We sell fixings to sheet-metal, trailer and cladding firms, and their fitters ask for a strong hand tool where there is no air or power.
We need a two-handed lever tool that sets blind rivets and catches the broken stems.

1. Volume: 20,000 a year.
2. Rivets: 3.2, 4.0, 4.8 and 6.4 mm to ISO 15977, 15979 and 15983. Their mandrels are 1.8 to 4.0 mm thick and at least 27 mm long.
3. Pull: 10 kN on the mandrel without lasting damage to any piece.
4. Effort: at most 300 N on each hand, at the middle of the grip, when the mandrel breaks. A rivet may take up to three strokes.
5. Stroke: at least 8 mm of draw on every mandrel.
6. Size: at most 650 mm long when shut, and at most 650 mm between the hands when spread.
7. Mass: at most 2.1 kg, empty.
8. Fingers: at least 50 mm between the shut grips.
9. Access: the front 40 mm must pass through a 30 mm hole, to reach into channels.
10. Stems: caught in the tool and emptied without tools.
11. Changing rivet size: on site, with only what the tool carries.
12. Loose rivets: the user should be able to check their size on the tool.
13. Upkeep: the gripping parts can be reached for cleaning with common hand tools.
14. Environment: outdoor sites, with rain, grit and metal dust.

The maker is a mid-sized hand-tool firm. It has presses, lathes, mills, saws, drilling jigs, welding and an assembly line. Its regular suppliers cover plastics moulding, casting, forging, extrusion, powder metal, wire forming, heat treatment, grinding, plating, painting and standard hardware.

**Design reasoning**

**Ten kilonewtons from two arms**

I size for 12 kN, a fifth above the brief. The pull rises as the rivet sets and peaks when the mandrel breaks, so the best leverage belongs near the end of closing. That holds for a rivet set in one stroke; in a second or third, the mandrel may break anywhere.

The jaws use up some stroke before they hold. The worst case is a 1.8 mm mandrel in jaws opened to 3.1 mm. With a 12° cone and front ends sloped at 35° they lose 0.65 × (1/tan 12° + tan 35°) = 3.5 mm in closing and 0.3/tan 12° = 1.4 mm while the teeth bite. Adding 8 mm of draw and about 1 mm of play, the spindle needs some 14 mm.

**Turning a wide sweep into a short pull**

| Choice | Option | Sized at the brief's limits | Result |
|---|---|---|---|
| Drive | Toothed sectors on a racked spindle | An even 260 N a hand. One module 2 tooth, 12 mm wide, takes 6 kN: 6,000/(12 × 2 × 0.3) = 830 MPa. Teeth 4.5 mm deep leave 1.2 mm of wall round a 6 mm bore in a 17.4 mm spindle | Loses: needs a much thicker spindle and hardened teeth |
| Drive | Handles, links and crosshead | Leverage rises from 24 to 81 | Chosen |
| Stems | Out at the front | Solid spindle, but each stem must be tipped out by hand | Loses: nothing is caught |
| Stems | Through the spindle | Needs a clear bore to the rear | Chosen |
| Handles | Aluminium tube, 20 × 2 mm | 382 MPa at 12 kN, against about 270 MPa yield for a common hard alloy | Loses |
| Handles | Toughened steel tube, 20 × 2 mm | Same stress, against about 490 MPa yield | Chosen |

The handles pivot 28.5 mm either side of the axis. Each has a link pin 24 mm behind its pivot, and 44.5 mm links run to crosshead pins 16.5 mm off the axis. Swinging from 45° to 3.7° draws the spindle 15.6 mm. One crosshead ties both sides together, so their side forces cancel.

The middle of the grip is 374.5 mm from the pivot. With handle angle θ and link angle φ, pull over one hand's force is 2 × 374.5/(24 sin(θ+φ)/cos φ).

| Handle angle | Leverage | Hand force at 10 kN, before friction |
|---|---|---|
| 45° | 24 | 421 N |
| 15° | 45 | 222 N |
| 3.7° | 81 | 123 N |

The sleeve at the nose is also the opening stop. A lock nut holds its setting. The sleeve screws in by 1 mm at most, the room that the nut needs to come loose; there it stops the handles at about 43°, where 10 kN takes 413 N.

**Holding both 1.8 and 4.0 mm mandrels**

Three toothed jaws sit in a 12° cone, so the pull itself tightens them. They close to 1.5 mm. When the handles spread, the jaws meet the nosepiece's tail and are wedged open, to 4.4 mm for the largest rivet. A spring-loaded pusher closes them again.

Each rivet size has its own nosepiece, bored 2.3, 2.9, 3.6 or 4.2 mm. Tail length is matched to size, so small mandrels don't waste stroke. The 6.4 mm nosepiece is 14.6 mm long, which leaves 12.4 mm of the shortest mandrel for the teeth.

**A clear way out for the stem**

The pusher is bored 4.5 mm, opening to 4.7. Its tube passes through its spring into the spindle, which is bored 6 mm, so a stem never meets the coils. It falls through the crosshead into a screwed-on bottle.

**Where the load runs**

- Spindle: weakest at the front thread relief, 14.55 mm outside and 11 mm inside. 12,000/71 mm² = 169 MPa.
- Sleeve: 12,000/95 mm² = 126 MPa at its thread relief.
- Links: two a side carry 6,000/cos 40.6° = 7.9 kN when spread. Each 14 × 2.5 mm link buckles at about 10 kN and carries 4.
- Link pins, 5.85 mm: 147 MPa in double shear. Taking a 3 mm lever from the link's middle into the hole's mouth, bending is 3,950 × 3/19.7 = 600 MPa, so they are hardened alloy steel.
- Handles: 505 N × 350 mm/464 mm³ = 382 MPa at the link pin, when spread. The pin holes lie on the neutral axis.

**Spares and key on the bottle**

A holder snaps under the bottle. Its sliding tray takes three nosepieces, and a flat spanner stands in its slot. Four holes gauge rivets. The bottle's thread may stop at any angle, so the holder has round ends of 26.75 mm radius; the shut tubes leave 28.2 mm there.

**Materials and processes at 20,000 a year**

| Piece | Material | Process | What it asks of the shape |
|---|---|---|---|
| Body | aluminium A380 | die cast, bored, tapped, powder coated | draft, pockets open to the rear |
| Sleeve | steel C45 | turned, blackened | bore ending in the drill's cone |
| Lock nut | 11SMnPb30 | turned from hexagon bar, blackened | stock hexagon |
| Nosepieces | steel C45 | turned from hexagon bar, hardened, blackened | stock hexagon |
| Jaw case | 42CrMo4 | turned, flats milled, hardened, blackened | cone open to the rear |
| Jaws | 16MnCr5 | metal injection moulded, case hardened | teeth that draw out radially |
| Pusher | 11SMnPb30 | turned, case hardened, blackened | bored from both ends |
| Spindle | 42CrMo4 | turned from thick tube, toughened, ground, blackened | thread reliefs |
| Crosshead | steel C45 | drop forged, machined, powder coated | 5° draft, stock on the faces |
| Handles | steel C45 tube | sawn, drilled in a jig, toughened, powder coated | both holes in one holding |
| Links, spanner | steel C45 | pierced and blanked, zinc plated | flat, with sound webs |
| Pins | 42CrMo4 | cold headed, hardened, zinc plated | small heads, rolled grooves |
| Springs | spring steel | coiled | room before solid |
| Grips | TPE | injection moulded | shallow texture |
| Bottle | HDPE | blow moulded, neck tapped | round corners, 2.8 mm wall |
| Holder, tray | PP | injection moulded | draft, thin walls |

Bought: six DIN 6799 clips, and a 19 × 2.5 mm O-ring that keeps the bottle from unscrewing.

**Building from the chuck outward**

1. Put the jaws, pusher and spring into the case and screw on the spindle.
2. Pass the spindle through the body from the front; the case is too wide to follow.
3. Add the return spring, then the crosshead with thread lock, and the O-ring.
4. Pin on the handles and links, fit the clips and push on the grips.
5. Screw in the sleeve with its lock nut and nosepiece.
6. Fill the tray, join holder, bottle and spanner, and screw the bottle on.

**Against the brief**

1. Volume: the processes above suit 20,000 a year, but the maker's machine and assembly hours must still be worked out.
2. Rivets: all four sizes fit. Missed for the strongest 6.4 mm steel rivets, whose mandrels may take up to 13 kN under ISO 15979, above the 12 kN sized for. Every loaded piece must be worked out again for 13 kN and a fifth, 15.6 kN, on the new drive of point 4; on this one the handles would take 382 × 15.6/12 = 497 MPa, above their yield of about 490 MPa. The 3.6 mm bore is loose round the thinnest 4.8 mm rivet mandrels, about 2.65 mm, so their flanges are less closely backed. Trial settings must show that they stay flat, or a closer nosepiece be added.
3. Pull: met by calculation at 12 kN for the spindle, sleeve, links, link pins and handles. The other loaded pieces, the cast body first, must still be worked out. The highest stress so far is the link pins' 600 MPa, against about 1,250 MPa yield; the handles come closer to theirs, at 382 against about 490 MPa.
4. Effort: met at 10 kN within 15° of the axis, at 222 N before friction and an estimated 250 N with it. Missed there by a 13 kN mandrel, at 250 × 1.3 = 325 N, and when fully spread, at 421 N for 10 kN and 547 N for 13 kN. Strong rivets need a short last stroke; with the sleeve set fully inward, the widest position still takes 413 N. The drive must be worked out anew, with steadier leverage and shorter handles that open wider, so that no mandrel takes over 300 N a hand with friction, wherever it breaks. Even at steady leverage, 14 mm of stroke at 13 kN needs 13,000 × 14/(2 × 300) × 250/222 = 342 mm of travel at each hand, against 270 mm now; whether links can give this within 650 mm must still be shown.
5. Stroke: met. At worst, play included, 15.6 − 4.9 − 1 = 9.7 mm is left at the normal setting, and 8.7 mm with the sleeve set fully inward, against 8 mm. The sleeve's thread is 36 mm long for this: at 40 mm it would let the sleeve in by 5 mm and leave only 4.7 mm. The 8.7 mm rests on an estimated 1 mm of play, so the tolerances must be summed before release.
6. Size: met, 560 mm long and 587 mm between the hands, against 650 mm for each.
7. Mass: met, about 1.9 kg against 2.1: some 1.55 of steel, 0.1 of aluminium and 0.2 of plastics.
8. Fingers: met, 59 mm between the grip flanges, against 50 mm.
9. Access: met, against 30 mm across for 40 mm. The sleeve is 26 mm across for 53 mm, or 52 mm when set fully inward.
10. Stems: met with the nose up; the bottle unscrews by hand. With the nose down, a freed stem can drop out in front, so a stem brake must be worked out.
11. Changing size: met; spares and spanner are on board.
12. Loose rivets: met. The smallest hole that a rivet enters gives its size. Holes of 3.6, 5.5 and 7 mm alone wouldn't tell 4.0 from 4.8 mm, so the fourth is (4.0 + 4.8)/2 = 4.4 mm. The sizes aren't marked beside the holes in the model yet, and must be.
13. Upkeep: met, with a common 30 mm spanner for the lock nut and the tool's own, or a 17 mm one, for the jaw case.
14. Environment: to be tested. Blackened steel needs oil.

Some weak spots remain. Only its tightening holds the jaw case on the spindle; a nylon patch must be added to that thread. The link pins, at 5.85 mm, are just under the 6 mm shaft that their size 5 clips are meant for; size 4 clips, in 4 mm grooves, must replace them. The greased pins run in bare tube walls, at 7,905/(4 × 5.85) = 338 MPa when spread, and their wear needs a life test. Before that, bushes right across the tubes must be added, to bring this down to 7,905/(20 × 5.85) = 68 MPa. The crosshead's pin holes are centred only 6.3 mm from its ends, because the shut handles leave no more room; the links push away from that wall.

**Still too stiff when spread, and short of 13 kN**

The model below still has the old drive and is sized for 12 kN. The changes under points 2, 4, 10 and 12, and those to the weak spots, must all be in it before the riveter is released. The new drive alters stroke, size, mass and finger room, so points 5 to 8 must then be worked out again.

design.py (build123d, millimetres) builds the pieces and their assembly, and ends with product, the parts list, where each made piece names the folder of its shop programs. Its other words: bodies: what moves as one, the first standing still; joins: how the copies of a body hold; joints: a tree, each at 0 in the pose drawn; after: joints that move first; holds_by: the pair that keeps a setting, or hand, or load; stops: copies that meet at the end of a range; loops: pins that close a linkage; followers: pushed along until they touch; springs: their two ends; order: each copy with the way it comes from, and how far; show: about six seconds of the product at work; stands: false if it is held, hung or bolted down; comes_out: pulls right out; limbs: a latch, tab or flap that bends as part of its piece; yearly: how many are made in a year; spec: the ratings, loads, sizes and flows of such a product.

FILE: design.py
"""Two-handed lever riveter for blind rivets of 3.2 to 6.4 mm, drawn shut and nose up."""
from math import asin, cos, degrees, radians, sin, tan

from build123d import *

# Toggle drive. Heights are measured from the handles' pivots.
PIVOT_Z = 450
PIVOT_X, YOKE_X = 28.5, 16.5
CRANK, LINK_L = 24, 44.5
SHUT, OPEN = 3.7, 45  # each handle's angle to the axis
LINK_W = 14
LINK_T = 2.5
PIVOT_HOLE, LINK_HOLE, PIN_PLAY = 7.5, 6, 0.15  # pins and holes are greased at assembly
PIN_HEAD_D, PIN_HEAD_H = 10, 2.4
CLIPS = {PIVOT_HOLE: (6, 12), LINK_HOLE: (5, 11)}  # groove and outside of the DIN 6799 E-clips for nominal shafts of 7 to 9 and 6 to 8
CLIP_T, PIN_TIP = 0.7, 2.2
END_PLAY = 0.3  # at each face of a pinned joint

# Handles and grips
TUBE_D = 20
TUBE_WALL, TUBE_NOSE = 2, 8
HANDLE_L = 450
GRIP_L, GRIP_D, GRIP_NECK, GRIP_FLANGE = 151, 34, 31, 36.5
GRIP_END, GRIP_SQUEEZE = 4, 0.5
GRIP_FLARE, GRIP_SWELL, GRIP_COLUMNS = 9, 86, 10
DIMPLE_FIRST, DIMPLE_PITCH, DIMPLES = 11.5, 7, (4, 3.6, 3.2, 2.8, 2.4)
PADS = [(52, 3.5, 2.6), (60, 5, 3), (69.5, 6.5, 3.2), (80, 7.5, 3.5), (92, 9, 3.8), (105, 10, 4.2), (120, 11, 4.4), (135.5, 12, 4.6)]  # place, length, width
PAD_H = 0.6

# Body
BODY_T, PLATE_H = 34, 2
BODY_TOP, SHOULDER_Z, BOSS_END = 39, 35.5, -23
COLLAR_D, BOSS_D = 31, 25
RIB_X, RIB_W, RIB_ROOT_X, RIB_ROOT_W = 14, 8, 10, 22
EAR_R, EAR_LIFT, FLANK, SHOULDER_R = 11, 2, 39, 3
PLATE_R, PLATE_APEX_R, PLATE_FLANK = 8.5, 15, 45
LABEL_W, LABEL_H, LABEL_DEEP = 35, 20, 0.3
FORK_GAP, FORK_TOP, FORK_REACH, POCKET_TOP, BODY_WALL = 21, 14.5, 60, 31, 3.5
GUIDE_D, GUIDE_TOP, BODY_TAP, CAST_DRAFT = 17.5, -3, 32, 1

# Nose
SLEEVE_TIP, SLEEVE_D, SLEEVE_TIP_D, SLEEVE_CONE = 106, 26, 17, 10
SLEEVE_L, SLEEVE_BORE, SLEEVE_WEB = 91, 20, 3.5  # the web ends at the drill's point
SLEEVE_THREAD, SLEEVE_THREAD_L = (25, 1.5), 36  # M25x1.5; ends 1 mm above the lock nut's thread, so that the sleeve can't take up the stroke
NUT_AF, NUT_D, NUT_L, NUT_TURN = 30, 32, 18, 21
NUT_SKIRT_D, NUT_SKIRT_L = 26.5, 7  # covers the thread
NOSE_AF, NOSE_H = 12, 4
NOSE_CHAMFER = [(NOSE_AF / 2 - 0.5, NOSE_H), (NOSE_AF / 2 + 1.5, NOSE_H - 1.2)]
NOSE_THREAD, NOSE_THREAD_L, NOSE_TAIL_D = (8, 1), 6, 6.6  # M8x1
NOSE_BORES = {3.2: 2.3, 4.0: 2.9, 4.8: 3.6, 6.4: 4.2}  # rivet size: bore for the mandrels of ISO 15977, 15979 and 15983
DRILL_POINT = 118

# Chuck
CONE, RAMP = 12, 35  # half angle of the jaws' cone, and slope of their ends
JAW_L, JAW_OUT, JAW_PLAY = 17.5, 4.5, 0.02
JAW_SHUT, JAW_LEAST, JAW_OVER = 1.5, 3.1, 0.2  # the jaws' bore when shut, the least that it opens to, and its lead over the nosepiece's
JAW_GROOVE_R, JAW_BACK_R, JAW_HEEL, TOOTH_PITCH, TOOTH_H = 2.2, 5.9, 5.6, 0.9, 0.3
CASE_D, CASE_L, CASE_MOUTH, CASE_FACE_D = 19.6, 35, 8, 11
CASE_THREAD, CASE_TAP = (16, 1), 15  # M16x1
CASE_AF, CASE_FLAT_L = 17, 12
PUSHER_D, PUSHER_L, PUSHER_BORE, PUSHER_OUTLET = 10.8, 18, 4.5, 4.7
PUSHER_TUBE_D, PUSHER_LAP = 6.7, 3  # its tube runs through the spring and this far into the spindle
PUSHER_SPRING = dict(wire=1.1, outer=10.2, active_coils=6, free_length=25, fitted_length=20)

# Spindle and crosshead
SPINDLE_D = GUIDE_D - 0.1
SPINDLE_BORE, SPINDLE_CUP, SPINDLE_NOSE_L, SPINDLE_TAIL_L = 6, 11, 12.5, 19
SOCKET_D, SOCKET_L = 7, 10  # takes the pusher's tube, and ends in a funnel
YOKE_THREAD, YOKE_TAP = (14, 1.5), 23  # M14x1.5
YOKE_AHEAD, YOKE_H, YOKE_BOSS_D = 8, 20, 26
FORGE_DRAFT, FORGE_R, FORGE_STOCK = 5, 1.5, 2.5
BOTTLE_THREAD, SPIGOT_L = (22, 2), 13  # M22x2
ORING_D, ORING_CORD = 19, 2.5  # lies in the thread's relief and keeps the bottle from turning

# Collector. Bottle and holder have round ends, so that they clear the shut handles wherever the thread leaves them.
NECK_D, NECK_L, NECK_BLEND = 26, 16, 1.5
BOTTLE_L, BOTTLE_W, BOTTLE_TOP_W, BOTTLE_R, BOTTLE_SHOULDER_R, SHOULDER_SLOPE = 79, 48, 42.5, 6, 5, 20
BOTTLE_T, BOTTLE_SEAT, BOTTLE_FOOT_R, BOTTLE_FLAT = 30, 6.5, 3.2, 21.4  # the spanner lies on the flat
BOTTLE_WALL = 2.8  # as thick all over as the neck's thread needs
GLAND_D, GLAND_L, GLAND_LEAD, GLAND_ANGLE = 23.2, 4.5, 1.5, 20  # the O-ring's seat in the mouth, and its lead-in
BARB_X, BARB_W, BARB_H, BARB_Z = 7.5, 5, 0.8, 3.6  # the holder's barbs, above the bottle's base
HOLDER_W, HOLDER_H, HOLDER_R = 53.5, 29, 5
HOLDER_T, HOLDER_WALL, HOLDER_DRAFT, MOULD_DRAFT, MOULD_PLAY = 34, 1.6, 0.8, 0.5, 0.2
GAUGES = [(5.5, -14.5, 11.5), (7, 0, 11.5), (3.6, 14.5, 11.5), (4.4, 14.5, 5)]  # diameter, place and height of the holes that gauge rivets of 4.8, 6.4, 3.2 and 4.0
SLOT_W, SLOT_END = 15, -18
TRAY_W, TRAY_END, LIP = 18, -19.7, 1.5
SPARE_X, SPARE_PITCH, SPARE_BOSS_D, SPARE_BOSS_H = 2.6, 14.5, 12, 11
THUMB_RIBS, THUMB_RIB_H = (-4.6, 9.8, 22.4, 25), 1.4
POST_L, POST_T, POST_H, POST_BEND, CATCH_H, CATCH_TALL = 4.5, 2.4, 18, 3.5, 0.9, 2.5  # the tray's detent
SPANNER_L, SPANNER_T = 81, 1.5
SPANNER_W, SPANNER_RING_W, SPANNER_TIP_W, SPANNER_RING_AT, SPANNER_PLAY = 18.5, 25, 12, 40.5, 0.3
DOME_R, DOME_H, DOME_AT, SPANNER_HOLE = 4.5, 1.6, 57.5, 6.8  # the spanner's detent, so high that the spanner springs over it


def slope(angle):
    return tan(radians(angle))


def link_lean(angle):
    """The links' angle to the axis, with the handles at this angle."""
    return degrees(asin((PIVOT_X - YOKE_X + CRANK * sin(radians(angle))) / LINK_L))


def yoke_z(angle):
    """Height of the crosshead's pins, with the handles at this angle."""
    return -CRANK * cos(radians(angle)) - LINK_L * cos(radians(link_lean(angle)))


def jaw_spread(rivet):
    """How far each jaw moves outward to take this rivet's mandrel."""
    return (max(NOSE_BORES[rivet] + JAW_OVER, JAW_LEAST) - JAW_SHUT) / 2


def nose_shank(rivet):
    """Length under a nosepiece's head: its tail opens the jaws a little wider than its bore."""
    back = jaw_spread(rivet) / slope(CONE) + (JAW_R + jaw_spread(rivet) - NOSE_TAIL_D / 2) * slope(RAMP)
    return SLEEVE_TIP - CASE_Z - STROKE - JAW_OUT + back


STROKE = yoke_z(OPEN) - yoke_z(SHUT)
POINT = slope(90 - DRILL_POINT / 2)
CASE_Z = SLEEVE_TIP - SLEEVE_WEB - CASE_FACE_D / 2 * POINT - STROKE
CASE_BORE = CASE_THREAD[0] - CASE_THREAD[1]
CASE_CONE_L = (CASE_BORE - CASE_MOUTH) / 2 / slope(CONE)
JAW_R = CASE_MOUTH / 2 - JAW_OUT * slope(CONE) - JAW_PLAY
PUSHER_Z = CASE_Z + JAW_OUT - JAW_L
YOKE_TOP = yoke_z(SHUT) + YOKE_AHEAD
SPINDLE_L = CASE_Z - CASE_L - YOKE_TOP
CUP_FLOOR = PUSHER_Z - PUSHER_L - PUSHER_SPRING["fitted_length"]
RETURN_SPRING = dict(wire=1.8, outer=23, active_coils=6, free_length=42, fitted_length=round(BOSS_END - YOKE_TOP, 2))
BOTTLE_Z = YOKE_TOP - YOKE_H
HOLDER_Z = BOTTLE_Z - BOTTLE_L + BOTTLE_SEAT - HOLDER_H
ROOF_Z = HOLDER_H - BOTTLE_SEAT
TRAY_H = ROOF_Z - HOLDER_WALL - LIP - MOULD_PLAY
SPARES = [SPARE_X + k * SPARE_PITCH for k in (-1, 0, 1)]
POST_X = SPARE_X + SPARE_PITCH / 2
SEAT_Y = BOTTLE_T / 2 + MOULD_PLAY
SPANNER_X, SPANNER_Z = -BOTTLE_FLAT - 0.1 - SPANNER_T / 2, 1
DOME_Z = HOLDER_Z + SPANNER_Z + DOME_AT - BOTTLE_Z
LINK_Y = TUBE_D / 2 + END_PLAY
PIVOT_GRIP, LINK_GRIP = BODY_T + 2 * END_PLAY, 2 * (LINK_Y + LINK_T + END_PLAY)
SIDES = (-1, 1)  # left and right, or front and back
BELOW, ABOVE = (Align.CENTER, Align.CENTER, Align.MAX), (Align.CENTER, Align.CENTER, Align.MIN)


def relief(thread):
    """Diameter and width of the groove at the end of an outside thread."""
    d, pitch = thread
    return d - 1.45 * pitch, 1.5 if d < 10 else 2 * pitch


def turn(profile, mode=Mode.ADD):
    """Revolves a half section, given as (radius, z), about the z axis."""
    with BuildSketch(Plane.XZ) as half:
        Polygon(*profile, align=None)
    revolve(half.sketch, Axis.Z, mode=mode)


def stud(thread, shoulder, tip):
    """Half section of an outside thread, from the shoulder over its relief to its chamfered tip."""
    (d, pitch), (neck, width), way = thread, relief(thread), 1 if tip > shoulder else -1
    lead = 0.7 * pitch
    return [(neck / 2, shoulder), (neck / 2, shoulder + way * width), (d / 2, shoulder + way * width),
            (d / 2, tip - way * lead), (d / 2 - lead, tip)]


def mirrored(side):
    """A whole outline from its right half."""
    return [*side, *[(-corner[0], *corner[1:]) for corner in reversed(side)]]


def flank_x(z):
    """Half the body's width along its sloping flank."""
    return PIVOT_X + EAR_R / cos(radians(FLANK)) - (z - EAR_LIFT) * slope(FLANK)


def fork_room():
    """The room between the body's ears, open to the rear and to both sides."""
    wall = [(flank_x(z) - BODY_WALL / cos(radians(FLANK)), z) for z in (FORK_TOP, POCKET_TOP)]
    with BuildPart() as room:
        with BuildSketch(Plane.XZ):
            Polygon(*mirrored([(FORK_REACH, -FORK_REACH), (FORK_REACH, FORK_TOP), *wall]), align=None)
        extrude(amount=BODY_T / 2, both=True)
        with BuildSketch(Plane.YZ):
            Trapezoid(FORK_GAP + 2 * FORK_REACH * slope(CAST_DRAFT), 2 * FORK_REACH, 90 - CAST_DRAFT)
        extrude(amount=FORK_REACH, both=True, mode=Mode.INTERSECT)
        fillet(room.edges().filter_by_position(Axis.Z, FORK_TOP + 1, POCKET_TOP + 1), 1.5)
    return room.part


def body_casting():
    rim, lean = BODY_T / 2 - PLATE_H, radians(PLATE_FLANK)
    apex = (PIVOT_X * cos(lean) + PLATE_R - PLATE_APEX_R) / sin(lean)
    with BuildPart() as body:
        with BuildSketch(Plane.XZ) as outline:
            with Locations((-PIVOT_X, EAR_LIFT), (PIVOT_X, EAR_LIFT)):
                Circle(EAR_R)
            flank = [(flank_x(z), z) for z in (EAR_LIFT + EAR_R * sin(radians(FLANK)), SHOULDER_Z)]
            Polygon(*mirrored([(PIVOT_X, EAR_LIFT - EAR_R), *flank]), align=None)
            fillet(outline.vertices().group_by(Axis.Y)[-1], SHOULDER_R)
        extrude(amount=rim, taper=1.5)
        fillet(body.faces().sort_by(Axis.Y)[0].edges(), 0.6)
        with BuildSketch(Plane.XZ.offset(rim - 1)):  # raised face plate
            with Locations((-PIVOT_X, 0), (PIVOT_X, 0)):
                Circle(PLATE_R)
            with Locations((0, apex)):
                Circle(PLATE_APEX_R)
            flank = [(x + r * cos(lean), z + r * sin(lean)) for x, z, r in ((PIVOT_X, 0, PLATE_R), (0, apex, PLATE_APEX_R))]
            Polygon(*mirrored([(PIVOT_X, -PLATE_R), *flank]), align=None)
        extrude(amount=PLATE_H + 1, taper=5)
        with BuildSketch(Plane.XZ.offset(BODY_T / 2)):  # label field
            with Locations((0, LABEL_H / 2)):
                Rectangle(LABEL_W, LABEL_H)
        extrude(amount=-LABEL_DEEP, taper=10, mode=Mode.SUBTRACT)
        mirror(about=Plane.XZ)
        add(fork_room(), mode=Mode.SUBTRACT)
        turn([(0, BOSS_END), (BOSS_D / 2, BOSS_END), (BOSS_D / 2 + 1, 0), (BOSS_D / 2 + 1.5, FORK_TOP),  # boss, hub and collar
              (COLLAR_D / 2 - 0.3, FORK_TOP + 4), (COLLAR_D / 2, POCKET_TOP), (COLLAR_D / 2, BODY_TOP), (0, BODY_TOP)])
        with BuildSketch(Plane.XY.offset(BOSS_END)):  # ribs on the boss
            Polygon(*mirrored([(RIB_ROOT_X, -RIB_ROOT_W / 2), (RIB_X, -RIB_W / 2), (RIB_X, RIB_W / 2), (RIB_ROOT_X, RIB_ROOT_W / 2)]), align=None)
        extrude(amount=FORK_TOP + 4 - BOSS_END, taper=-CAST_DRAFT)
    return body.part


def make_body():
    """The casting with the sleeve's thread, the spindle's guide and the pivot holes."""
    with BuildPart() as body:
        add(body_casting())
        d, pitch = SLEEVE_THREAD
        with Locations((0, 0, BODY_TOP)):
            Cylinder(d / 2, BODY_TAP, align=BELOW, mode=Mode.SUBTRACT)
            Cylinder((d - pitch) / 2, BODY_TOP - GUIDE_TOP, align=BELOW, mode=Mode.SUBTRACT)
            Hole(GUIDE_D / 2)
        with Locations(Plane.XZ):
            with Locations((-PIVOT_X, 0), (PIVOT_X, 0)):
                Hole(PIVOT_HOLE / 2)
    return body.part


def make_sleeve():
    r, bore, shoulder = SLEEVE_D / 2, SLEEVE_BORE / 2, SLEEVE_THREAD_L - SLEEVE_L
    with BuildPart() as sleeve:
        turn([(0, 0), (SLEEVE_TIP_D / 2, 0), (r, -SLEEVE_CONE), (r, shoulder), *stud(SLEEVE_THREAD, shoulder, -SLEEVE_L),
              (bore, -SLEEVE_L), (bore, -SLEEVE_WEB - bore * POINT), (0, -SLEEVE_WEB)])
        Hole(NOSE_THREAD[0] / 2)
    return sleeve.part


def make_lock_nut():
    r, bore, skirt = NUT_D / 2, SLEEVE_THREAD[0] / 2, NUT_SKIRT_D / 2
    with BuildPart() as nut:
        turn([(bore, 0), (r - 0.5, 0), (r, 0.5), (r, NUT_L - 2), (r - 2, NUT_L), (skirt, NUT_L),
              (skirt, NUT_L - NUT_SKIRT_L), (bore, NUT_L - NUT_SKIRT_L)])
        with BuildSketch():
            RegularPolygon(NUT_AF / 2, 6, major_radius=False)
        extrude(amount=NUT_L, mode=Mode.INTERSECT)
    return nut.part


def nose_tail(rivet):
    """Half section of a nosepiece's tail, down to the land round its bore."""
    r, land, end = NOSE_TAIL_D / 2, NOSE_BORES[rivet] / 2 + 0.3, -nose_shank(rivet)
    return [(r, end), (land, end - (r - land) * slope(RAMP))]


def make_nosepiece(rivet):
    tail = nose_tail(rivet)
    with BuildPart() as nose:
        with BuildSketch():
            RegularPolygon(NOSE_AF / 2, 6, major_radius=False)
        extrude(amount=NOSE_H)
        turn([(0, NOSE_H), *NOSE_CHAMFER, (NOSE_AF, 0), (0, 0)], Mode.INTERSECT)
        turn([(0, 0), *stud(NOSE_THREAD, 0, -NOSE_THREAD_L), *tail, (0, tail[-1][1])])
        Hole(NOSE_BORES[rivet] / 2)
    return nose.part


def make_jaw_case():
    """Its cone wedges the jaws onto the mandrel; its nose meets the sleeve when the handles are spread."""
    r, face, thread = CASE_D / 2, CASE_FACE_D / 2, CASE_THREAD[0] / 2
    with BuildPart() as case:
        turn([(CASE_MOUTH / 2, 0), (face, 0), (r, -(r - face) * POINT), (r, 0.5 - CASE_L), (r - 0.5, -CASE_L), (thread, -CASE_L),
              (thread, CASE_TAP - CASE_L), (CASE_BORE / 2, CASE_TAP - CASE_L), (CASE_BORE / 2, -CASE_CONE_L)])
        with Locations((0, CASE_AF / 2 + 2), (0, -CASE_AF / 2 - 2)):  # spanner flats
            Box(CASE_D, 4, CASE_FLAT_L, align=BELOW, mode=Mode.SUBTRACT)
    return case.part


def jaw_sector(reach):
    """A third of the chuck between the ramps for nosepiece and pusher, with the teeth along its inner edge."""
    crest, axis = JAW_GROOVE_R, JAW_SHUT / 2 - JAW_GROOVE_R
    with BuildPart() as sector:
        with BuildSketch(Plane.XZ):
            ends = [((x, (x - JAW_R) * slope(RAMP)), (x, -JAW_L - (x - PUSHER_D / 2) * slope(RAMP))) for x in (0, reach)]
            Polygon(*ends[0], *reversed(ends[1]), align=None)
        extrude(amount=2 * reach, both=True)
        with BuildSketch():
            Polygon((JAW_PLAY, 0), (JAW_PLAY + reach, -reach * slope(60)), (JAW_PLAY + reach, reach * slope(60)), align=None)
        extrude(amount=2 * JAW_L, both=True, mode=Mode.INTERSECT)
        with BuildSketch(Plane.XZ.shift_origin((axis, 0, 0))):
            teeth = [point for k in range(round(JAW_L / TOOTH_PITCH)) for point in
                     ((crest + TOOTH_H, -k * TOOTH_PITCH), (crest, -(k + 0.7) * TOOTH_PITCH))]
            Polygon((0, 0), *teeth, (0, teeth[-1][1]), align=None)
        revolve(axis=Axis((axis, 0, 0), (0, 0, 1)), mode=Mode.SUBTRACT)
    return sector.part


def make_jaw():
    with BuildPart() as jaw:
        add(jaw_sector(8))
        turn([(0, 1), (JAW_R - slope(CONE), 1), (JAW_BACK_R, (JAW_R - JAW_BACK_R) / slope(CONE)), (JAW_BACK_R, -JAW_L - 1), (0, -JAW_L - 1)], Mode.INTERSECT)
        split(bisect_by=Plane.YZ.offset(JAW_HEEL), keep=Keep.BOTTOM)  # a flat keeps the gate's scar off the cone
    return jaw.part


def pusher_outline():
    r, land, tube = PUSHER_D / 2, PUSHER_BORE / 2 + 0.3, PUSHER_TUBE_D / 2
    end = CUP_FLOOR - PUSHER_LAP - PUSHER_Z
    return [(land, (r - land) * slope(RAMP)), (r, 0), (r, 0.4 - PUSHER_L), (r - 0.4, -PUSHER_L), (tube + 0.5, -PUSHER_L),
            (tube, -0.5 - PUSHER_L), (tube, end + 0.4), (tube - 0.4, end)]


def make_pusher():
    """Its bore widens toward the rear, so that a spent mandrel meets no edge."""
    outline, bore, outlet = pusher_outline(), PUSHER_BORE / 2, PUSHER_OUTLET / 2
    with BuildPart() as pusher:
        turn([(bore, outline[0][1]), *outline, (outlet, outline[-1][1]), (outlet, -PUSHER_L), (bore, (outlet - bore) * POINT - PUSHER_L)])
    return pusher.part


def make_spindle():
    r, top, floor = SPINDLE_D / 2, SPINDLE_L + SPINDLE_NOSE_L, CUP_FLOOR - YOKE_TOP
    cup, socket, bore = SPINDLE_CUP / 2, SOCKET_D / 2, SPINDLE_BORE / 2
    with BuildPart() as spindle:
        turn([(bore, -SPINDLE_TAIL_L), *reversed(stud(YOKE_THREAD, 0, -SPINDLE_TAIL_L)), (r - 0.3, 0), (r, 0.3),
              (r, SPINDLE_L), *stud(CASE_THREAD, SPINDLE_L, top), (cup, top), (cup, floor), (socket, floor),
              (socket, floor - SOCKET_L), (bore, floor - SOCKET_L - (socket - bore) * POINT)])
    return spindle.part


def make_spring(spring):
    with BuildPart() as coil:
        Cylinder(spring["outer"] / 2, spring["fitted_length"], align=ABOVE)
        Hole(spring["outer"] / 2 - spring["wire"])
    return coil.part

def crosshead_bar():
    """The forged bar and boss, with stock on the front and rear faces. Its ends lie along the shut handles."""
    half = [(PIVOT_X - (YOKE_TOP + z) * slope(SHUT) - TUBE_D / 2 / cos(radians(SHUT)), z) for z in (-YOKE_H - FORGE_STOCK, FORGE_STOCK)]
    with BuildPart() as bar:
        with BuildSketch(Plane.XZ):
            Polygon(*mirrored(half), align=None)
        extrude(amount=TUBE_D / 2, taper=FORGE_DRAFT)
        fillet(bar.faces().sort_by(Axis.Y)[0].edges(), FORGE_R)
        mirror(about=Plane.XZ)
        with Locations((0, 0, -YOKE_H / 2)):
            Cylinder(YOKE_BOSS_D / 2, YOKE_H + 1)
    return bar.part


def make_crosshead():
    d, pitch = YOKE_THREAD
    with BuildPart() as yoke:
        add(crosshead_bar())
        Box(4 * YOKE_X, 4 * YOKE_X, YOKE_H, align=BELOW, mode=Mode.INTERSECT)
        turn([(0, -YOKE_H), *stud(BOTTLE_THREAD, -YOKE_H, -YOKE_H - SPIGOT_L), (0, -YOKE_H - SPIGOT_L)])
        Hole((d - pitch) / 2)
        Hole(d / 2, YOKE_TAP)
        with Locations(Plane.XZ):
            with Locations((-YOKE_X, -YOKE_AHEAD), (YOKE_X, -YOKE_AHEAD)):
                Hole(LINK_HOLE / 2)
    return yoke.part

def make_link():
    with BuildPart() as link:
        with BuildSketch():
            SlotCenterToCenter(LINK_L, LINK_W, rotation=90)
            with GridLocations(0, LINK_L, 1, 2):
                Circle(LINK_HOLE / 2, mode=Mode.SUBTRACT)
        extrude(amount=LINK_T / 2, both=True)
    return link.part


def pin_outline(hole, grip):
    r, head, end = (hole - PIN_PLAY) / 2, PIN_HEAD_D / 2, -grip - CLIP_T - PIN_TIP
    return [(0, PIN_HEAD_H), (head - 1.3, PIN_HEAD_H), (head, PIN_HEAD_H - 1.1), (head, 0), (r, 0), (r, end + 0.6), (r - 0.6, end), (0, end)]


def make_pin(hole, grip):
    with BuildPart() as pin:
        turn(pin_outline(hole, grip))
        with BuildSketch(Plane.XY.offset(-grip)):  # groove for a DIN 6799 clip
            Circle(hole / 2)
            Circle(CLIPS[hole][0] / 2, mode=Mode.SUBTRACT)
        extrude(amount=-CLIP_T - 0.05, mode=Mode.SUBTRACT)
    return pin.part


def make_clip(hole):
    groove, outside = CLIPS[hole]
    with BuildPart() as clip:
        with BuildSketch():
            Circle(outside / 2)
            Circle(groove / 2, mode=Mode.SUBTRACT)
            Rectangle(outside, 0.88 * groove, align=(Align.MIN, Align.CENTER), mode=Mode.SUBTRACT)
        extrude(amount=CLIP_T)
    return clip.part


def make_handle():
    with BuildPart() as handle:
        with BuildSketch(Plane.XY.offset(TUBE_NOSE)):
            Circle(TUBE_D / 2)
            Circle(TUBE_D / 2 - TUBE_WALL, mode=Mode.SUBTRACT)
        extrude(amount=-(TUBE_NOSE + HANDLE_L - GRIP_END))
        with Locations(Plane.XZ):
            Cylinder(PIVOT_HOLE / 2, 2 * TUBE_D, mode=Mode.SUBTRACT)
            with Locations((0, -CRANK)):
                Cylinder(LINK_HOLE / 2, 2 * TUBE_D, mode=Mode.SUBTRACT)
    return handle.part


def grip_radius(depth):
    """The grip swells evenly from its neck to its full size."""
    return GRIP_D / 2 - (GRIP_D - GRIP_NECK) / 2 * max(0, (GRIP_SWELL - depth) / (GRIP_SWELL - GRIP_FLARE))


def grip_solid():
    flange, r = GRIP_FLANGE / 2, GRIP_D / 2
    with BuildPart() as grip:
        with BuildSketch(Plane.XZ.rotated((0, 0, 90 / GRIP_COLUMNS))):
            with BuildLine():
                Polyline((0, -GRIP_L), (0, 0), (flange - 1, 0))
                RadiusArc((flange - 1, 0), (flange - 0.3, -2), 1.15)
                RadiusArc((flange - 0.3, -2), (GRIP_NECK / 2, -GRIP_FLARE), -12)
                Polyline((GRIP_NECK / 2, -GRIP_FLARE), (r, -GRIP_SWELL), (r - 0.3, 5 - GRIP_L), (r - 0.9, 4.3 - GRIP_L), (r - 0.3, 3.6 - GRIP_L), (r - 0.3, 2 - GRIP_L))
                RadiusArc((r - 0.3, 2 - GRIP_L), (r - 2.3, -GRIP_L), 2)
                Line((r - 2.3, -GRIP_L), (0, -GRIP_L))
            make_face()
        revolve(axis=Axis.Z)
        with BuildPart(mode=Mode.PRIVATE) as pads:
            for depth, length, width in PADS:
                with BuildSketch(Plane.YZ.offset(grip_radius(depth) + PAD_H)), Locations((0, -depth)):
                    Ellipse(width / 2 if length < 10 else 0.4 * width, length / 2)
                    if length >= 10:
                        Ellipse(width / 2, length / 4)
                extrude(amount=-2)
        with BuildPart(mode=Mode.PRIVATE) as dimples:
            for row, d in enumerate(DIMPLES):
                depth = DIMPLE_FIRST + row * DIMPLE_PITCH
                with Locations((grip_radius(depth) + 0.4 * d, 0, -depth)):
                    Sphere(0.64 * d)
        with PolarLocations(0, GRIP_COLUMNS, 180 / GRIP_COLUMNS):
            add(dimples.part, mode=Mode.SUBTRACT)
        with PolarLocations(0, GRIP_COLUMNS):
            add(pads.part)
    return grip.part


def make_grip():
    with BuildPart() as grip:
        add(grip_solid())
        Hole((TUBE_D - GRIP_SQUEEZE) / 2, GRIP_L - GRIP_END)
    return grip.part


def oval(width, thick, radius):
    """The plan of bottle and holder: a circle with two flats and rounded corners."""
    with BuildSketch() as plan:
        with Locations(Rot(0, 0, 90)):
            Circle(width / 2)
        Rectangle(2 * width, thick, mode=Mode.INTERSECT)
        fillet(plan.vertices(), radius)
    return plan.sketch


def bottle_form(inset):
    """The bottle's outside, or the room inside it; the mouth is at z = 0."""
    seat, neck, top = BOTTLE_SEAT - BOTTLE_L, NECK_D / 2, 3 - NECK_L
    with BuildPart() as form:
        for z, width in ((inset - BOTTLE_L, BOTTLE_W), (seat, BOTTLE_W), (top, BOTTLE_TOP_W)):
            with BuildSketch(Plane.XY.offset(z)):
                add(oval(width - 2 * inset, BOTTLE_T - 2 * inset, BOTTLE_R - inset))
        loft(ruled=True)
        crown = -NECK_L - inset / cos(radians(SHOULDER_SLOPE))
        turn([(0, -BOTTLE_L), (neck + 20, -BOTTLE_L), (neck + 20, crown - 20 * slope(SHOULDER_SLOPE)),
              (neck - 5, crown + 5 * slope(SHOULDER_SLOPE)), (0, crown + 5 * slope(SHOULDER_SLOPE))], Mode.INTERSECT)
        fillet(form.faces().filter_by(GeomType.CONE).sort_by(Axis.Z)[-1].outer_wire().edges(), BOTTLE_SHOULDER_R - inset)
        fillet(form.faces().sort_by(Axis.Z)[0].edges(), BOTTLE_FOOT_R - inset)
        split(bisect_by=Plane.YZ.offset(inset - BOTTLE_FLAT))
        Cylinder(neck - inset, NECK_L + 8, align=BELOW)
        fillet(form.edges().filter_by(GeomType.CIRCLE).sort_by_distance((0, 0, -NECK_L))[0], NECK_BLEND + inset)
        low = BARB_Z - 0.3 - BOTTLE_L
        with BuildPart(mode=Mode.SUBTRACT) as grooves:  # for the holder's barbs
            with Locations(*[(0, s * BOTTLE_T / 2, (low + seat) / 2) for s in SIDES]):
                Box(2 * (BARB_X + BARB_W / 2 + 1 + inset), 2 * (BARB_H + 0.2 + inset), seat - low + 2 * inset)
            fillet(grooves.edges(), 0.3 + inset)
        with Locations((DOME_R - DOME_H - BOTTLE_FLAT, 0, DOME_Z)):  # dome for the spanner's hole
            Sphere(DOME_R - inset)
    return form.part


def gland_outline():
    """Half section of the bottle's mouth, from the lead-in down to the thread."""
    r = GLAND_D / 2
    return [(r + GLAND_LEAD * slope(GLAND_ANGLE), 0), (r, -GLAND_LEAD), (r, -GLAND_L), (r - 2, -GLAND_L - 2)]


def make_bottle():
    with BuildPart() as bottle:
        add(bottle_form(0))
        add(bottle_form(BOTTLE_WALL), mode=Mode.SUBTRACT)
        turn([(0, 0), *gland_outline(), (0, -GLAND_L - 2)], Mode.SUBTRACT)
        Hole(BOTTLE_THREAD[0] / 2, NECK_L + 4)
    return bottle.part


def holder_outside():
    with BuildPart() as block:
        with BuildSketch(Plane.XY.offset(HOLDER_H)):
            add(oval(HOLDER_W, HOLDER_T, HOLDER_R))
        extrude(amount=-HOLDER_H, taper=HOLDER_DRAFT)
        fillet(block.faces().sort_by(Axis.Z)[0].edges(), 0.8)
    return block.part


def holder_through():
    """What is cored from below: the spanner's slot, and the room under each barb."""
    with BuildPart() as rooms:
        with BuildSketch(Plane.XY.offset(ROOF_Z - 5)), Locations((SPANNER_X, 0)):
            Rectangle(SPANNER_T + 1.5 * MOULD_PLAY, SPANNER_W + 2 * MOULD_PLAY)
        extrude(amount=5 - ROOF_Z, taper=-MOULD_DRAFT)
        with BuildSketch(Plane.XY.offset(ROOF_Z + BARB_Z)), GridLocations(2 * BARB_X, 2 * SEAT_Y - 3.4, 2, 2):
            Rectangle(BARB_W + 0.6, 3.4)
        extrude(amount=-ROOF_Z - BARB_Z, taper=-MOULD_DRAFT)
    return rooms.part


def holder_well():
    """What is cored from above: the seats of bottle and spanner, the hollows beside the tunnel, and the notches of the tray's detent."""
    tunnel_wall = TRAY_W / 2 + 2 * MOULD_PLAY + HOLDER_WALL
    with BuildPart() as well:
        with BuildSketch(Plane.XY.offset(ROOF_Z)):
            add(oval(BOTTLE_W + 2 * MOULD_PLAY, 2 * SEAT_Y - 0.2, BOTTLE_R))
            with Locations((SPANNER_X, 0)):
                Rectangle(SPANNER_T + 2 * MOULD_PLAY, SPANNER_W + 2.5 * MOULD_PLAY)
        extrude(amount=BOTTLE_SEAT, taper=-HOLDER_DRAFT)
        with BuildSketch(Plane.XY.offset(ROOF_Z - 5)), Locations((SPANNER_X, 0)):
            Rectangle(SPANNER_T + MOULD_PLAY, SPANNER_W + 1.5 * MOULD_PLAY)
        extrude(amount=5, taper=-MOULD_DRAFT)
        with BuildSketch(Plane.XY.offset(ROOF_Z)):
            add(oval(BOTTLE_W - MOULD_PLAY, BOTTLE_T - MOULD_PLAY, BOTTLE_R))
            Rectangle(HOLDER_W, 2 * tunnel_wall, mode=Mode.SUBTRACT)
        extrude(amount=HOLDER_WALL - ROOF_Z, taper=HOLDER_DRAFT)
        with BuildSketch(Plane.XY.offset(ROOF_Z)), Locations(*[(POST_X, s * (TRAY_W / 2 + 1)) for s in SIDES]):
            Rectangle(POST_L - 0.8, 3)
        extrude(amount=LIP + POST_H - CATCH_TALL - 1 - ROOF_Z, taper=MOULD_DRAFT)
        for s in SIDES:  # barbs
            with BuildSketch(Plane.YZ), Locations((s * BOTTLE_T / 2, ROOF_Z + BARB_Z)):
                Polygon((s, 0), (-s * BARB_H, 0), (-s * BARB_H, 0.5), (s * 0.3, BOTTLE_SEAT - BARB_Z - 0.2), (s, BOTTLE_SEAT - BARB_Z - 0.2), align=None)
            barb = extrude(amount=BARB_W / 2, both=True, mode=Mode.PRIVATE)
            with GridLocations(2 * BARB_X, 0, 2, 1):
                add(barb, mode=Mode.SUBTRACT)
    return well.part


def holder_tunnel():
    """The tray's tunnel, which widens toward its mouth on the right."""
    with BuildPart() as tunnel:
        with BuildSketch(Plane.YZ.offset(TRAY_END)), Locations((0, LIP)):
            Rectangle(TRAY_W + 2 * MOULD_PLAY, TRAY_H + MOULD_PLAY, align=(Align.CENTER, Align.MIN))
        extrude(amount=HOLDER_W, taper=-MOULD_DRAFT)
    return tunnel.part


def holder_gauges():
    with BuildPart() as pins:
        with BuildSketch(Plane.XZ):
            for d, x, z in GAUGES:
                with Locations((x, z)):
                    Circle(d / 2)
        extrude(amount=HOLDER_T)
    return pins.part


def make_holder():
    with BuildPart() as holder:
        add(holder_outside())
        for room in (holder_well(), holder_through(), holder_tunnel(), holder_gauges()):
            add(room, mode=Mode.SUBTRACT)
        with Locations((SLOT_END, 0, 0)):
            Box(HOLDER_W, SLOT_W, LIP, align=(Align.MIN, Align.CENTER, Align.MIN), mode=Mode.SUBTRACT)
    return holder.part


def tray_catches():
    """The barbs of the tray's two spring posts, in plan: ramped both ways, so that a thumb pushes them past."""
    with BuildSketch() as plan:
        with Locations((POST_X, TRAY_W / 2 + (POST_X - TRAY_END) * slope(MOULD_DRAFT))):
            Polygon((0.3 - POST_L / 2, -0.3), (POST_L / 2 - 0.2, -0.3), (0.5, CATCH_H), (0, CATCH_H), align=None)
        mirror(about=Plane.XZ)
    return plan.sketch


def tray_blank():
    left, right = TRAY_END + MOULD_PLAY, HOLDER_W / 2 - 0.4
    flare = 2 * (right - left - HOLDER_WALL) * slope(MOULD_DRAFT)
    with BuildPart() as tray:
        with BuildSketch() as floor:
            Polygon((left, -TRAY_W / 2), (right + 1, -(TRAY_W + flare) / 2), (right + 1, (TRAY_W + flare) / 2), (left, TRAY_W / 2), align=None)
            Circle(right, mode=Mode.INTERSECT)
        extrude(amount=HOLDER_WALL)
        with BuildSketch(Plane.XY.offset(HOLDER_WALL)):  # end wall
            add(floor.sketch)
            Circle(right - HOLDER_WALL, mode=Mode.SUBTRACT)
        extrude(amount=TRAY_H + flare - HOLDER_WALL, taper=MOULD_DRAFT)
        with BuildSketch(Plane.XY.offset(HOLDER_WALL)), Locations(*[(x, 0) for x in SPARES]):  # bosses
            Circle(SPARE_BOSS_D / 2)
        extrude(amount=SPARE_BOSS_H - HOLDER_WALL, taper=MOULD_DRAFT)
        with BuildSketch(Plane.XY.offset(HOLDER_WALL)), Locations(*[(POST_X - SPARE_PITCH, s * (TRAY_W - POST_T) / 2) for s in SIDES]):  # guides under the roof
            Rectangle(POST_L, POST_T)
        extrude(amount=TRAY_H + flare / 3 - HOLDER_WALL, taper=MOULD_DRAFT)
        with BuildSketch(Plane.XY.offset(HOLDER_WALL)), Locations(*[(POST_X, s * ((TRAY_W - POST_T) / 2 + 0.2)) for s in SIDES]):  # spring posts
            Rectangle(POST_L, POST_T)
        extrude(amount=POST_H - HOLDER_WALL, taper=MOULD_DRAFT)
        extrude(Pos(0, 0, POST_H) * tray_catches(), amount=CATCH_TALL, dir=(0, 0, -1))
        with Locations(*[(x, 0, 0) for x in THUMB_RIBS]):  # ribs for the thumb
            Box(1.2, SLOT_W - 3, THUMB_RIB_H, align=BELOW)
    return tray.part


def make_tray():
    """Slides into the holder from the right. The spare nosepieces are screwed into its bosses, finger tight."""
    with BuildPart() as tray:
        add(tray_blank())
        with Locations(*[(x, 0, SPARE_BOSS_H) for x in SPARES]):
            Hole(NOSE_THREAD[0] / 2)
    return tray.part


def spanner_outline():
    """Corners (x, y, radius) of the spanner's blank. It narrows toward its top, where the shut handles are nearest."""
    foot, ring, tip = SPANNER_W / 2, SPANNER_RING_W / 2, SPANNER_TIP_W / 2
    rim = HOLDER_H - SPANNER_Z  # its shoulders stand on the holder
    return mirrored([(foot, 0, 8), (foot, rim - 0.3, 1), (ring, rim + 4, 5), (ring, SPANNER_RING_AT + 5, 10), (tip, SPANNER_L, 5)])


def spanner_rings():
    """Corners of its two openings: a hexagon for the nosepieces, and an octagon with two long flats for the jaw case."""
    corner, flat, end = (NOSE_AF + SPANNER_PLAY) / 2 / cos(radians(30)), (CASE_AF + SPANNER_PLAY) / 2, (CASE_D + SPANNER_PLAY) / 2
    nose = [(corner * sin(radians(a)), SPANNER_W / 2 + 1 + corner * cos(radians(a)), 0.8) for a in range(0, 360, 60)]
    case = mirrored([(x, SPANNER_RING_AT + y, 2) for x, y in ((flat - 4.5, -end), (flat, 4.5 - end), (flat, end - 4.5), (flat - 4.5, end))])
    return nose, case


def make_spanner():
    with BuildPart() as spanner:
        with BuildSketch() as blank:
            for corners, mode in zip((spanner_outline(), *spanner_rings()), (Mode.ADD, Mode.SUBTRACT, Mode.SUBTRACT)):
                Polygon(*[corner[:2] for corner in corners], align=None, mode=mode)
                for x, y, r in corners:
                    fillet(blank.vertices().sort_by_distance((x, y, 0))[0], r)
            with Locations((0, DOME_AT)):
                Circle(SPANNER_HOLE / 2, mode=Mode.SUBTRACT)
        extrude(amount=SPANNER_T / 2, both=True)
    return spanner.part


def make_oring():
    with BuildPart() as ring:
        Torus((ORING_D + ORING_CORD) / 2, ORING_CORD / 2)
    return ring.part


def at(x=0, y=0, z=0):
    return (x, y, PIVOT_Z + z)


handles = [Pos(at(s * PIVOT_X)) * Rot(0, -s * SHUT, 0) for s in SIDES]
pivots = [at(s * PIVOT_X) for s in SIDES]
cranks = [at(s * (PIVOT_X + CRANK * sin(radians(SHUT))), 0, -CRANK * cos(radians(SHUT))) for s in SIDES]
yokes = [at(s * YOKE_X, 0, yoke_z(SHUT)) for s in SIDES]

if __name__ == "__main__":
    handle, grip, link, jaw = make_handle(), make_grip(), make_link(), make_jaw()
    pivot_pin, link_pin = make_pin(PIVOT_HOLE, PIVOT_GRIP), make_pin(LINK_HOLE, LINK_GRIP)
    pivot_clip, link_clip = make_clip(PIVOT_HOLE), make_clip(LINK_HOLE)
    links = [Pos((Vector(a) + Vector(b)) / 2) * Pos(0, face * (LINK_Y + LINK_T / 2), 0) * Rot(0, s * link_lean(SHUT), 0) * Rot(90, 0, 0)
             for s, a, b in zip(SIDES, cranks, yokes) for face in SIDES]
    pins = [Pos(p) * Rot(90, 0, 0) for p in pivots + cranks + yokes]
    lengths = [PIVOT_GRIP] * 2 + [LINK_GRIP] * 4
    clips = [place * Pos(0, 0, -length / 2 - CLIP_T - 0.025) * Rot(0, 0, 90 + 90 * s) for place, length, s in zip(pins, lengths, 3 * SIDES)]
    tray = Pos(at(z=HOLDER_Z + LIP + TRAY_END * slope(MOULD_DRAFT))) * Rot(0, MOULD_DRAFT, 0)
    spare = [tray * Pos(x, 0, SPARE_BOSS_H) * Rot(0, 0, 30) for x in SPARES]
    assembly = Compound(children=[
        Pos(at()) * make_body(),  # Body-1
        Pos(at(z=SLEEVE_TIP)) * make_sleeve(),  # Head sleeve-1
        Pos(at(z=BODY_TOP)) * Rot(0, 0, NUT_TURN) * make_lock_nut(),  # Lock nut-1
        Pos(at(z=SLEEVE_TIP)) * make_nosepiece(6.4),  # Nosepiece 64-1
        Pos(at(z=CASE_Z)) * make_jaw_case(),  # Jaw case-1
        *[Pos(at(z=CASE_Z + JAW_OUT)) * Rot(0, 0, 120 * k) * jaw for k in range(3)],  # Jaw
        Pos(at(z=PUSHER_Z)) * make_pusher(),  # Pusher-1
        Pos(at(z=CUP_FLOOR)) * make_spring(PUSHER_SPRING),  # Pusher spring-1
        Pos(at(z=YOKE_TOP)) * make_spindle(),  # Spindle-1
        Pos(at(z=YOKE_TOP)) * make_spring(RETURN_SPRING),  # Return spring-1
        Pos(at(z=YOKE_TOP)) * make_crosshead(),  # Crosshead-1
        *[place * handle for place in handles],  # Handle
        *[place * Pos(0, 0, GRIP_L - HANDLE_L) * grip for place in handles],  # Grip
        *[place * link for place in links],  # Link
        *[place * Pos(0, 0, PIVOT_GRIP / 2) * pivot_pin for place in pins[:2]],  # Pivot pin
        *[place * Pos(0, 0, LINK_GRIP / 2) * link_pin for place in pins[2:]],  # Link pin
        *[place * pivot_clip for place in clips[:2]],  # Pivot E-clip
        *[place * link_clip for place in clips[2:]],  # Link E-clip
        Pos(at(z=BOTTLE_Z - relief(BOTTLE_THREAD)[1] + ORING_CORD / 2)) * make_oring(),  # O-ring-1
        Pos(at(z=BOTTLE_Z)) * make_bottle(),  # Bottle-1
        Pos(at(z=HOLDER_Z)) * make_holder(),  # Holder-1
        tray * make_tray(),  # Tray-1
        spare[0] * make_nosepiece(4.8),  # Nosepiece 48-1
        spare[1] * make_nosepiece(4.0),  # Nosepiece 40-1
        spare[2] * make_nosepiece(3.2),  # Nosepiece 32-1
        Pos(at(SPANNER_X, 0, HOLDER_Z + SPANNER_Z)) * Rot(90, 90, 0) * make_spanner(),  # Spanner-1
    ])


def made(folder, material, finish, **more):
    return {"folder": folder, "material": material, "finish": finish, **more}


def thread(size, male, start, end, x=0):
    return {"male": male, "d": size[0], "pitch": size[1], "from": [x, 0, start], "to": [x, 0, end]}


def put(copies, way=None, travel=None):
    return {"put": copies.split(", ")} | ({"from": way, "travel": travel} if way else {})


UP, DOWN, FRONT, BACK, LEFT, RIGHT = [0, 0, 1], [0, 0, -1], [0, -1, 0], [0, 1, 0], [-1, 0, 0], [1, 0, 0]
TRAY_WAY = [1, 0, -slope(MOULD_DRAFT)]
BLACK, ZINC, POWDER = "blackened steel", "zinc steel", "#262628 paint"
PULL, HAND = 12000, 350  # newtons on the mandrel, and on each grip
SWING, LEAN = OPEN - SHUT, link_lean(OPEN) - link_lean(SHUT)
SETTING = 360 * (SLEEVE_TIP - SLEEVE_L + SLEEVE_THREAD_L - BODY_TOP - NUT_L + NUT_SKIRT_L) / SLEEVE_THREAD[1]

UNSCREWED = 360 * (CASE_Z + JAW_OUT - SLEEVE_TIP + SLEEVE_L + 1) / SLEEVE_THREAD[1]  # clear of the jaws, to clean them
JAW_SLIDE = jaw_spread(6.4) / sin(radians(CONE))
PUSHER_SLIDE = jaw_spread(6.4) * (1 / slope(CONE) - slope(RAMP))

product = {
    "name": "Two-handed lever riveter",
    "yearly": 20000,
    "stands": False,

    "pieces": {
        "Body": made("body", "aluminium A380", POWDER, threads=[thread(SLEEVE_THREAD, False, BODY_TOP, BODY_TOP - BODY_TAP)]),
        "Head sleeve": made("head_sleeve", "steel C45", BLACK, threads=[
            thread(SLEEVE_THREAD, True, -SLEEVE_L, SLEEVE_THREAD_L - SLEEVE_L), thread(NOSE_THREAD, False, 0, -NOSE_THREAD_L)]),
        "Lock nut": made("lock_nut", "free-cutting steel 11SMnPb30", BLACK, threads=[thread(SLEEVE_THREAD, False, 0, NUT_L - NUT_SKIRT_L)]),
        **{f"Nosepiece {10 * rivet:.0f}": made(f"nosepiece_{10 * rivet:.0f}", "steel C45", BLACK, threads=[thread(NOSE_THREAD, True, -NOSE_THREAD_L, 0)])
           for rivet in NOSE_BORES},
        "Jaw case": made("jaw_case", "alloy steel 42CrMo4", BLACK, threads=[thread(CASE_THREAD, False, -CASE_L, CASE_TAP - CASE_L)]),
        "Jaw": made("jaw", "case-hardening steel 16MnCr5", "steel"),
        "Pusher": made("pusher", "free-cutting steel 11SMnPb30", BLACK),
        "Pusher spring": made("pusher_spring", "spring steel", BLACK),
        "Spindle": made("spindle", "alloy steel 42CrMo4", BLACK, threads=[
            thread(CASE_THREAD, True, SPINDLE_L + SPINDLE_NOSE_L, SPINDLE_L), thread(YOKE_THREAD, True, -SPINDLE_TAIL_L, 0)]),
        "Return spring": made("return_spring", "spring steel", BLACK),
        "Crosshead": made("crosshead", "steel C45", POWDER, threads=[
            thread(YOKE_THREAD, False, 0, -YOKE_TAP), thread(BOTTLE_THREAD, True, -YOKE_H - SPIGOT_L, -YOKE_H)]),
        "Handle": made("handle", "steel C45", POWDER),
        "Grip": made("grip", "TPE", "#1f5fd0 plastic"),
        "Link": made("link", "steel C45", ZINC),
        "Pivot pin": made("pivot_pin", "alloy steel 42CrMo4", ZINC),
        "Link pin": made("link_pin", "alloy steel 42CrMo4", ZINC),
        "Pivot E-clip": {"bought": f"DIN6799 {CLIPS[PIVOT_HOLE][0]}"},
        "Link E-clip": {"bought": f"DIN6799 {CLIPS[LINK_HOLE][0]}"},
        "O-ring": {"bought": f"ORING {ORING_D}x{ORING_CORD}"},
        "Bottle": made("bottle", "HDPE", "#e4e6ea plastic", threads=[thread(BOTTLE_THREAD, False, -GLAND_L, -NECK_L)]),
        "Holder": made("holder", "PP", "#2c2c2c plastic"),
        "Tray": made("tray", "PP", "#2c2c2c plastic", threads=[thread(NOSE_THREAD, False, SPARE_BOSS_H, 0, x) for x in SPARES]),
        "Spanner": made("spanner", "steel C45", ZINC),
    },
    "bodies": {  # pins and clips are free to turn in all their holes
        "head": ["Body-1", "Pivot pin-1", "Pivot pin-2", "Pivot E-clip-1", "Pivot E-clip-2"],
        "nose": ["Head sleeve-1", "Nosepiece 64-1"],  # the nosepiece unscrews, to be changed for a spare
        "lock nut": ["Lock nut-1"],
        "left handle": ["Handle-1", "Grip-1"],
        "right handle": ["Handle-2", "Grip-2"],
        "left links": ["Link-1", "Link-2", "Link pin-1", "Link pin-3", "Link E-clip-1", "Link E-clip-3"],
        "right links": ["Link-3", "Link-4", "Link pin-2", "Link pin-4", "Link E-clip-2", "Link E-clip-4"],
        "spindle": ["Spindle-1", "Jaw case-1", "Crosshead-1", "O-ring-1"],  # the jaw case unscrews, to clean the jaws
        "collector": ["Bottle-1", "Holder-1", "Spanner-1"],
        "tray": ["Tray-1", "Nosepiece 48-1", "Nosepiece 40-1", "Nosepiece 32-1"],  # the spares unscrew by hand
        "pusher": ["Pusher-1"],
        **{f"jaw {k}": [f"Jaw-{k}"] for k in (1, 2, 3)},
    },
    "joins": [
        ["Grip-1", "Handle-1", "press"], ["Grip-2", "Handle-2", "press"], ["Holder-1", "Bottle-1", "snap"],
        ["Spanner-1", "Bottle-1", "snap"],  # a round detent, from which the spanner is pulled by hand
        ["Spindle-1", "Crosshead-1", "glue"],  # screwed together with thread lock
    ],
    "joints": [
        {"name": "stroke", "type": "slide", "on": "head", "moves": "spindle", "at": at(), "axis": UP, "range": [0, STROKE]},
        {"name": "spread", "type": "hinge", "on": "head", "moves": "right handle", "at": pivots[1], "axis": FRONT, "range": [0, SWING], "holds_by": "hand"},
        {"name": "left pivot", "type": "hinge", "on": "head", "moves": "left handle", "at": pivots[0], "axis": BACK, "range": [0, SWING], "holds_by": "hand"},
        {"name": "right toggle", "type": "hinge", "on": "right handle", "moves": "right links", "at": cranks[1], "axis": BACK, "range": [0, SWING + LEAN]},
        {"name": "left toggle", "type": "hinge", "on": "left handle", "moves": "left links", "at": cranks[0], "axis": FRONT, "range": [0, SWING + LEAN]},
        *[{"name": f"jaw {k + 1}", "type": "slide", "on": "spindle", "moves": f"jaw {k + 1}", "at": at(z=CASE_Z), "range": [0, JAW_SLIDE],
           "axis": Vector(sin(radians(CONE)), 0, -cos(radians(CONE))).rotate(Axis.Z, 120 * k)} for k in range(3)],
        {"name": "pusher", "type": "slide", "on": "spindle", "moves": "pusher", "at": at(z=PUSHER_Z), "axis": DOWN, "range": [0, PUSHER_SLIDE]},
        {"name": "setting", "type": "screw", "on": "head", "moves": "nose", "at": at(z=BODY_TOP), "axis": UP, "pitch": SLEEVE_THREAD[1],
         "range": [-SETTING, UNSCREWED], "comes_out": True, "after": {"lock": SETTING}, "holds_by": ["Lock nut-1", "Body-1"]},
        {"name": "lock", "type": "screw", "on": "nose", "moves": "lock nut", "at": at(z=BODY_TOP), "axis": UP, "pitch": SLEEVE_THREAD[1],
         "range": [0, SETTING]},
        {"name": "emptying", "type": "screw", "on": "spindle", "moves": "collector", "at": at(z=BOTTLE_Z), "axis": DOWN, "pitch": BOTTLE_THREAD[1],
         "range": [0, 360 * (SPIGOT_L + 2) / BOTTLE_THREAD[1]], "comes_out": True, "holds_by": ["O-ring-1", "Bottle-1"]},
        {"name": "drawer", "type": "slide", "on": "collector", "moves": "tray", "at": at(z=HOLDER_Z), "axis": TRAY_WAY, "range": [0, HOLDER_W],
         "comes_out": True, "after": {"emptying": 90}, "holds_by": ["front post", "Holder-1"]},
    ],
    "limbs": [{"name": name, "of": "Tray-1", "at": at(POST_X, s * (TRAY_W - POST_T) / 2, HOLDER_Z + LIP + HOLDER_WALL), "axis": [s, 0, 0], "range": [0, POST_BEND],
               "box": [[POST_X - POST_L / 2 - 0.1, s * TRAY_W / 2 - 2.3, HOLDER_WALL + 0.2], [POST_X + POST_L / 2 + 0.1, s * TRAY_W / 2 + 2.3, POST_H + 1]]}
              for name, s in zip(("front post", "back post"), SIDES)],
    "loops": [{"between": [links, "spindle"], "at": pin, "axis": BACK} for links, pin in zip(("left links", "right links"), yokes)],
    "followers": [*[{"joint": f"jaw {k}", "between": [f"Jaw-{k}", "Nosepiece 64-1"], "toward": -1} for k in (1, 2, 3)],
                  {"joint": "pusher", "between": ["Pusher-1", "Jaw-1"], "toward": -1},
                  *[{"joint": post, "between": [post, "Holder-1"], "toward": -1} for post in ("front post", "back post")]],
    "stops": [{"joint": "spread", "at": 0, "between": ["Handle-2", "Crosshead-1"]},
              {"joint": "stroke", "at": STROKE, "between": ["Jaw case-1", "Head sleeve-1"]}],
    "springs": [{"copy": "Return spring-1", "from": ["spindle", at(z=YOKE_TOP)], "to": ["head", at(z=BOSS_END)]},
                {"copy": "Pusher spring-1", "from": ["spindle", at(z=CUP_FLOOR)], "to": ["pusher", at(z=PUSHER_Z - PUSHER_L)]}],
    "order": [
        put("Body-1"),
        {"group": "chuck", "steps": [
            put("Jaw case-1"), *[put(f"Jaw-{k}", DOWN, 45) for k in (1, 2, 3)],
            put("Pusher-1", DOWN, 30), put("Pusher spring-1", DOWN, 20), put("Spindle-1", DOWN, 45)]},
        put("@chuck", UP, 125), put("Return spring-1", DOWN, 60), put("Crosshead-1", DOWN, 25), put("O-ring-1", DOWN, 12),
        put("Handle-1", LEFT, 40), put("Handle-2", RIGHT, 40),
        put("Pivot pin-1, Pivot pin-2", FRONT, 40), put("Link-1, Link-3", FRONT, 10),
        put("Link pin-1, Link pin-2, Link pin-3, Link pin-4", FRONT, 35), put("Link-2, Link-4", BACK, 10),
        put("Pivot E-clip-1, Link E-clip-1, Link E-clip-3", LEFT, 12), put("Pivot E-clip-2, Link E-clip-2, Link E-clip-4", RIGHT, 12),
        put("Grip-1", [-slope(SHUT), 0, -1], 160), put("Grip-2", [slope(SHUT), 0, -1], 160),
        {"group": "nose", "steps": [put("Head sleeve-1"), put("Lock nut-1", DOWN, 50), put("Nosepiece 64-1", UP, 20)]},
        put("@nose", UP, 80),
        {"group": "collector", "steps": [
            put("Holder-1"),
            {"group": "spares", "steps": [put("Tray-1"), put("Nosepiece 48-1, Nosepiece 40-1, Nosepiece 32-1", UP, 20)]},
            put("@spares", TRAY_WAY, 55), put("Bottle-1", UP, 15), put("Spanner-1", UP, 85)]},
        put("@collector", DOWN, 20),
    ],
    "show": [{"move": {"stroke": STROKE}, "seconds": 1.5}, {"move": {"stroke": 0}, "seconds": 2},
             {"move": {"stroke": STROKE}, "seconds": 1.2}, {"move": {"stroke": 0}, "seconds": 1.3}],
    "spec": {
        "size": [None, None, 560], "grams": 1810,
        "work": [{"drive": "spread", "by": "arm", "out": "stroke", "travel": 15, "newtons": PULL}],  # both arms drive, and each gives half
        "loads": [{"on": "Jaw case-1", "newtons": PULL, "way": UP}, {"on": "Nosepiece 64-1", "newtons": PULL, "way": DOWN},
                  {"joint": "spread", "newtons": HAND}, {"joint": "left pivot", "newtons": HAND}],
    },
}
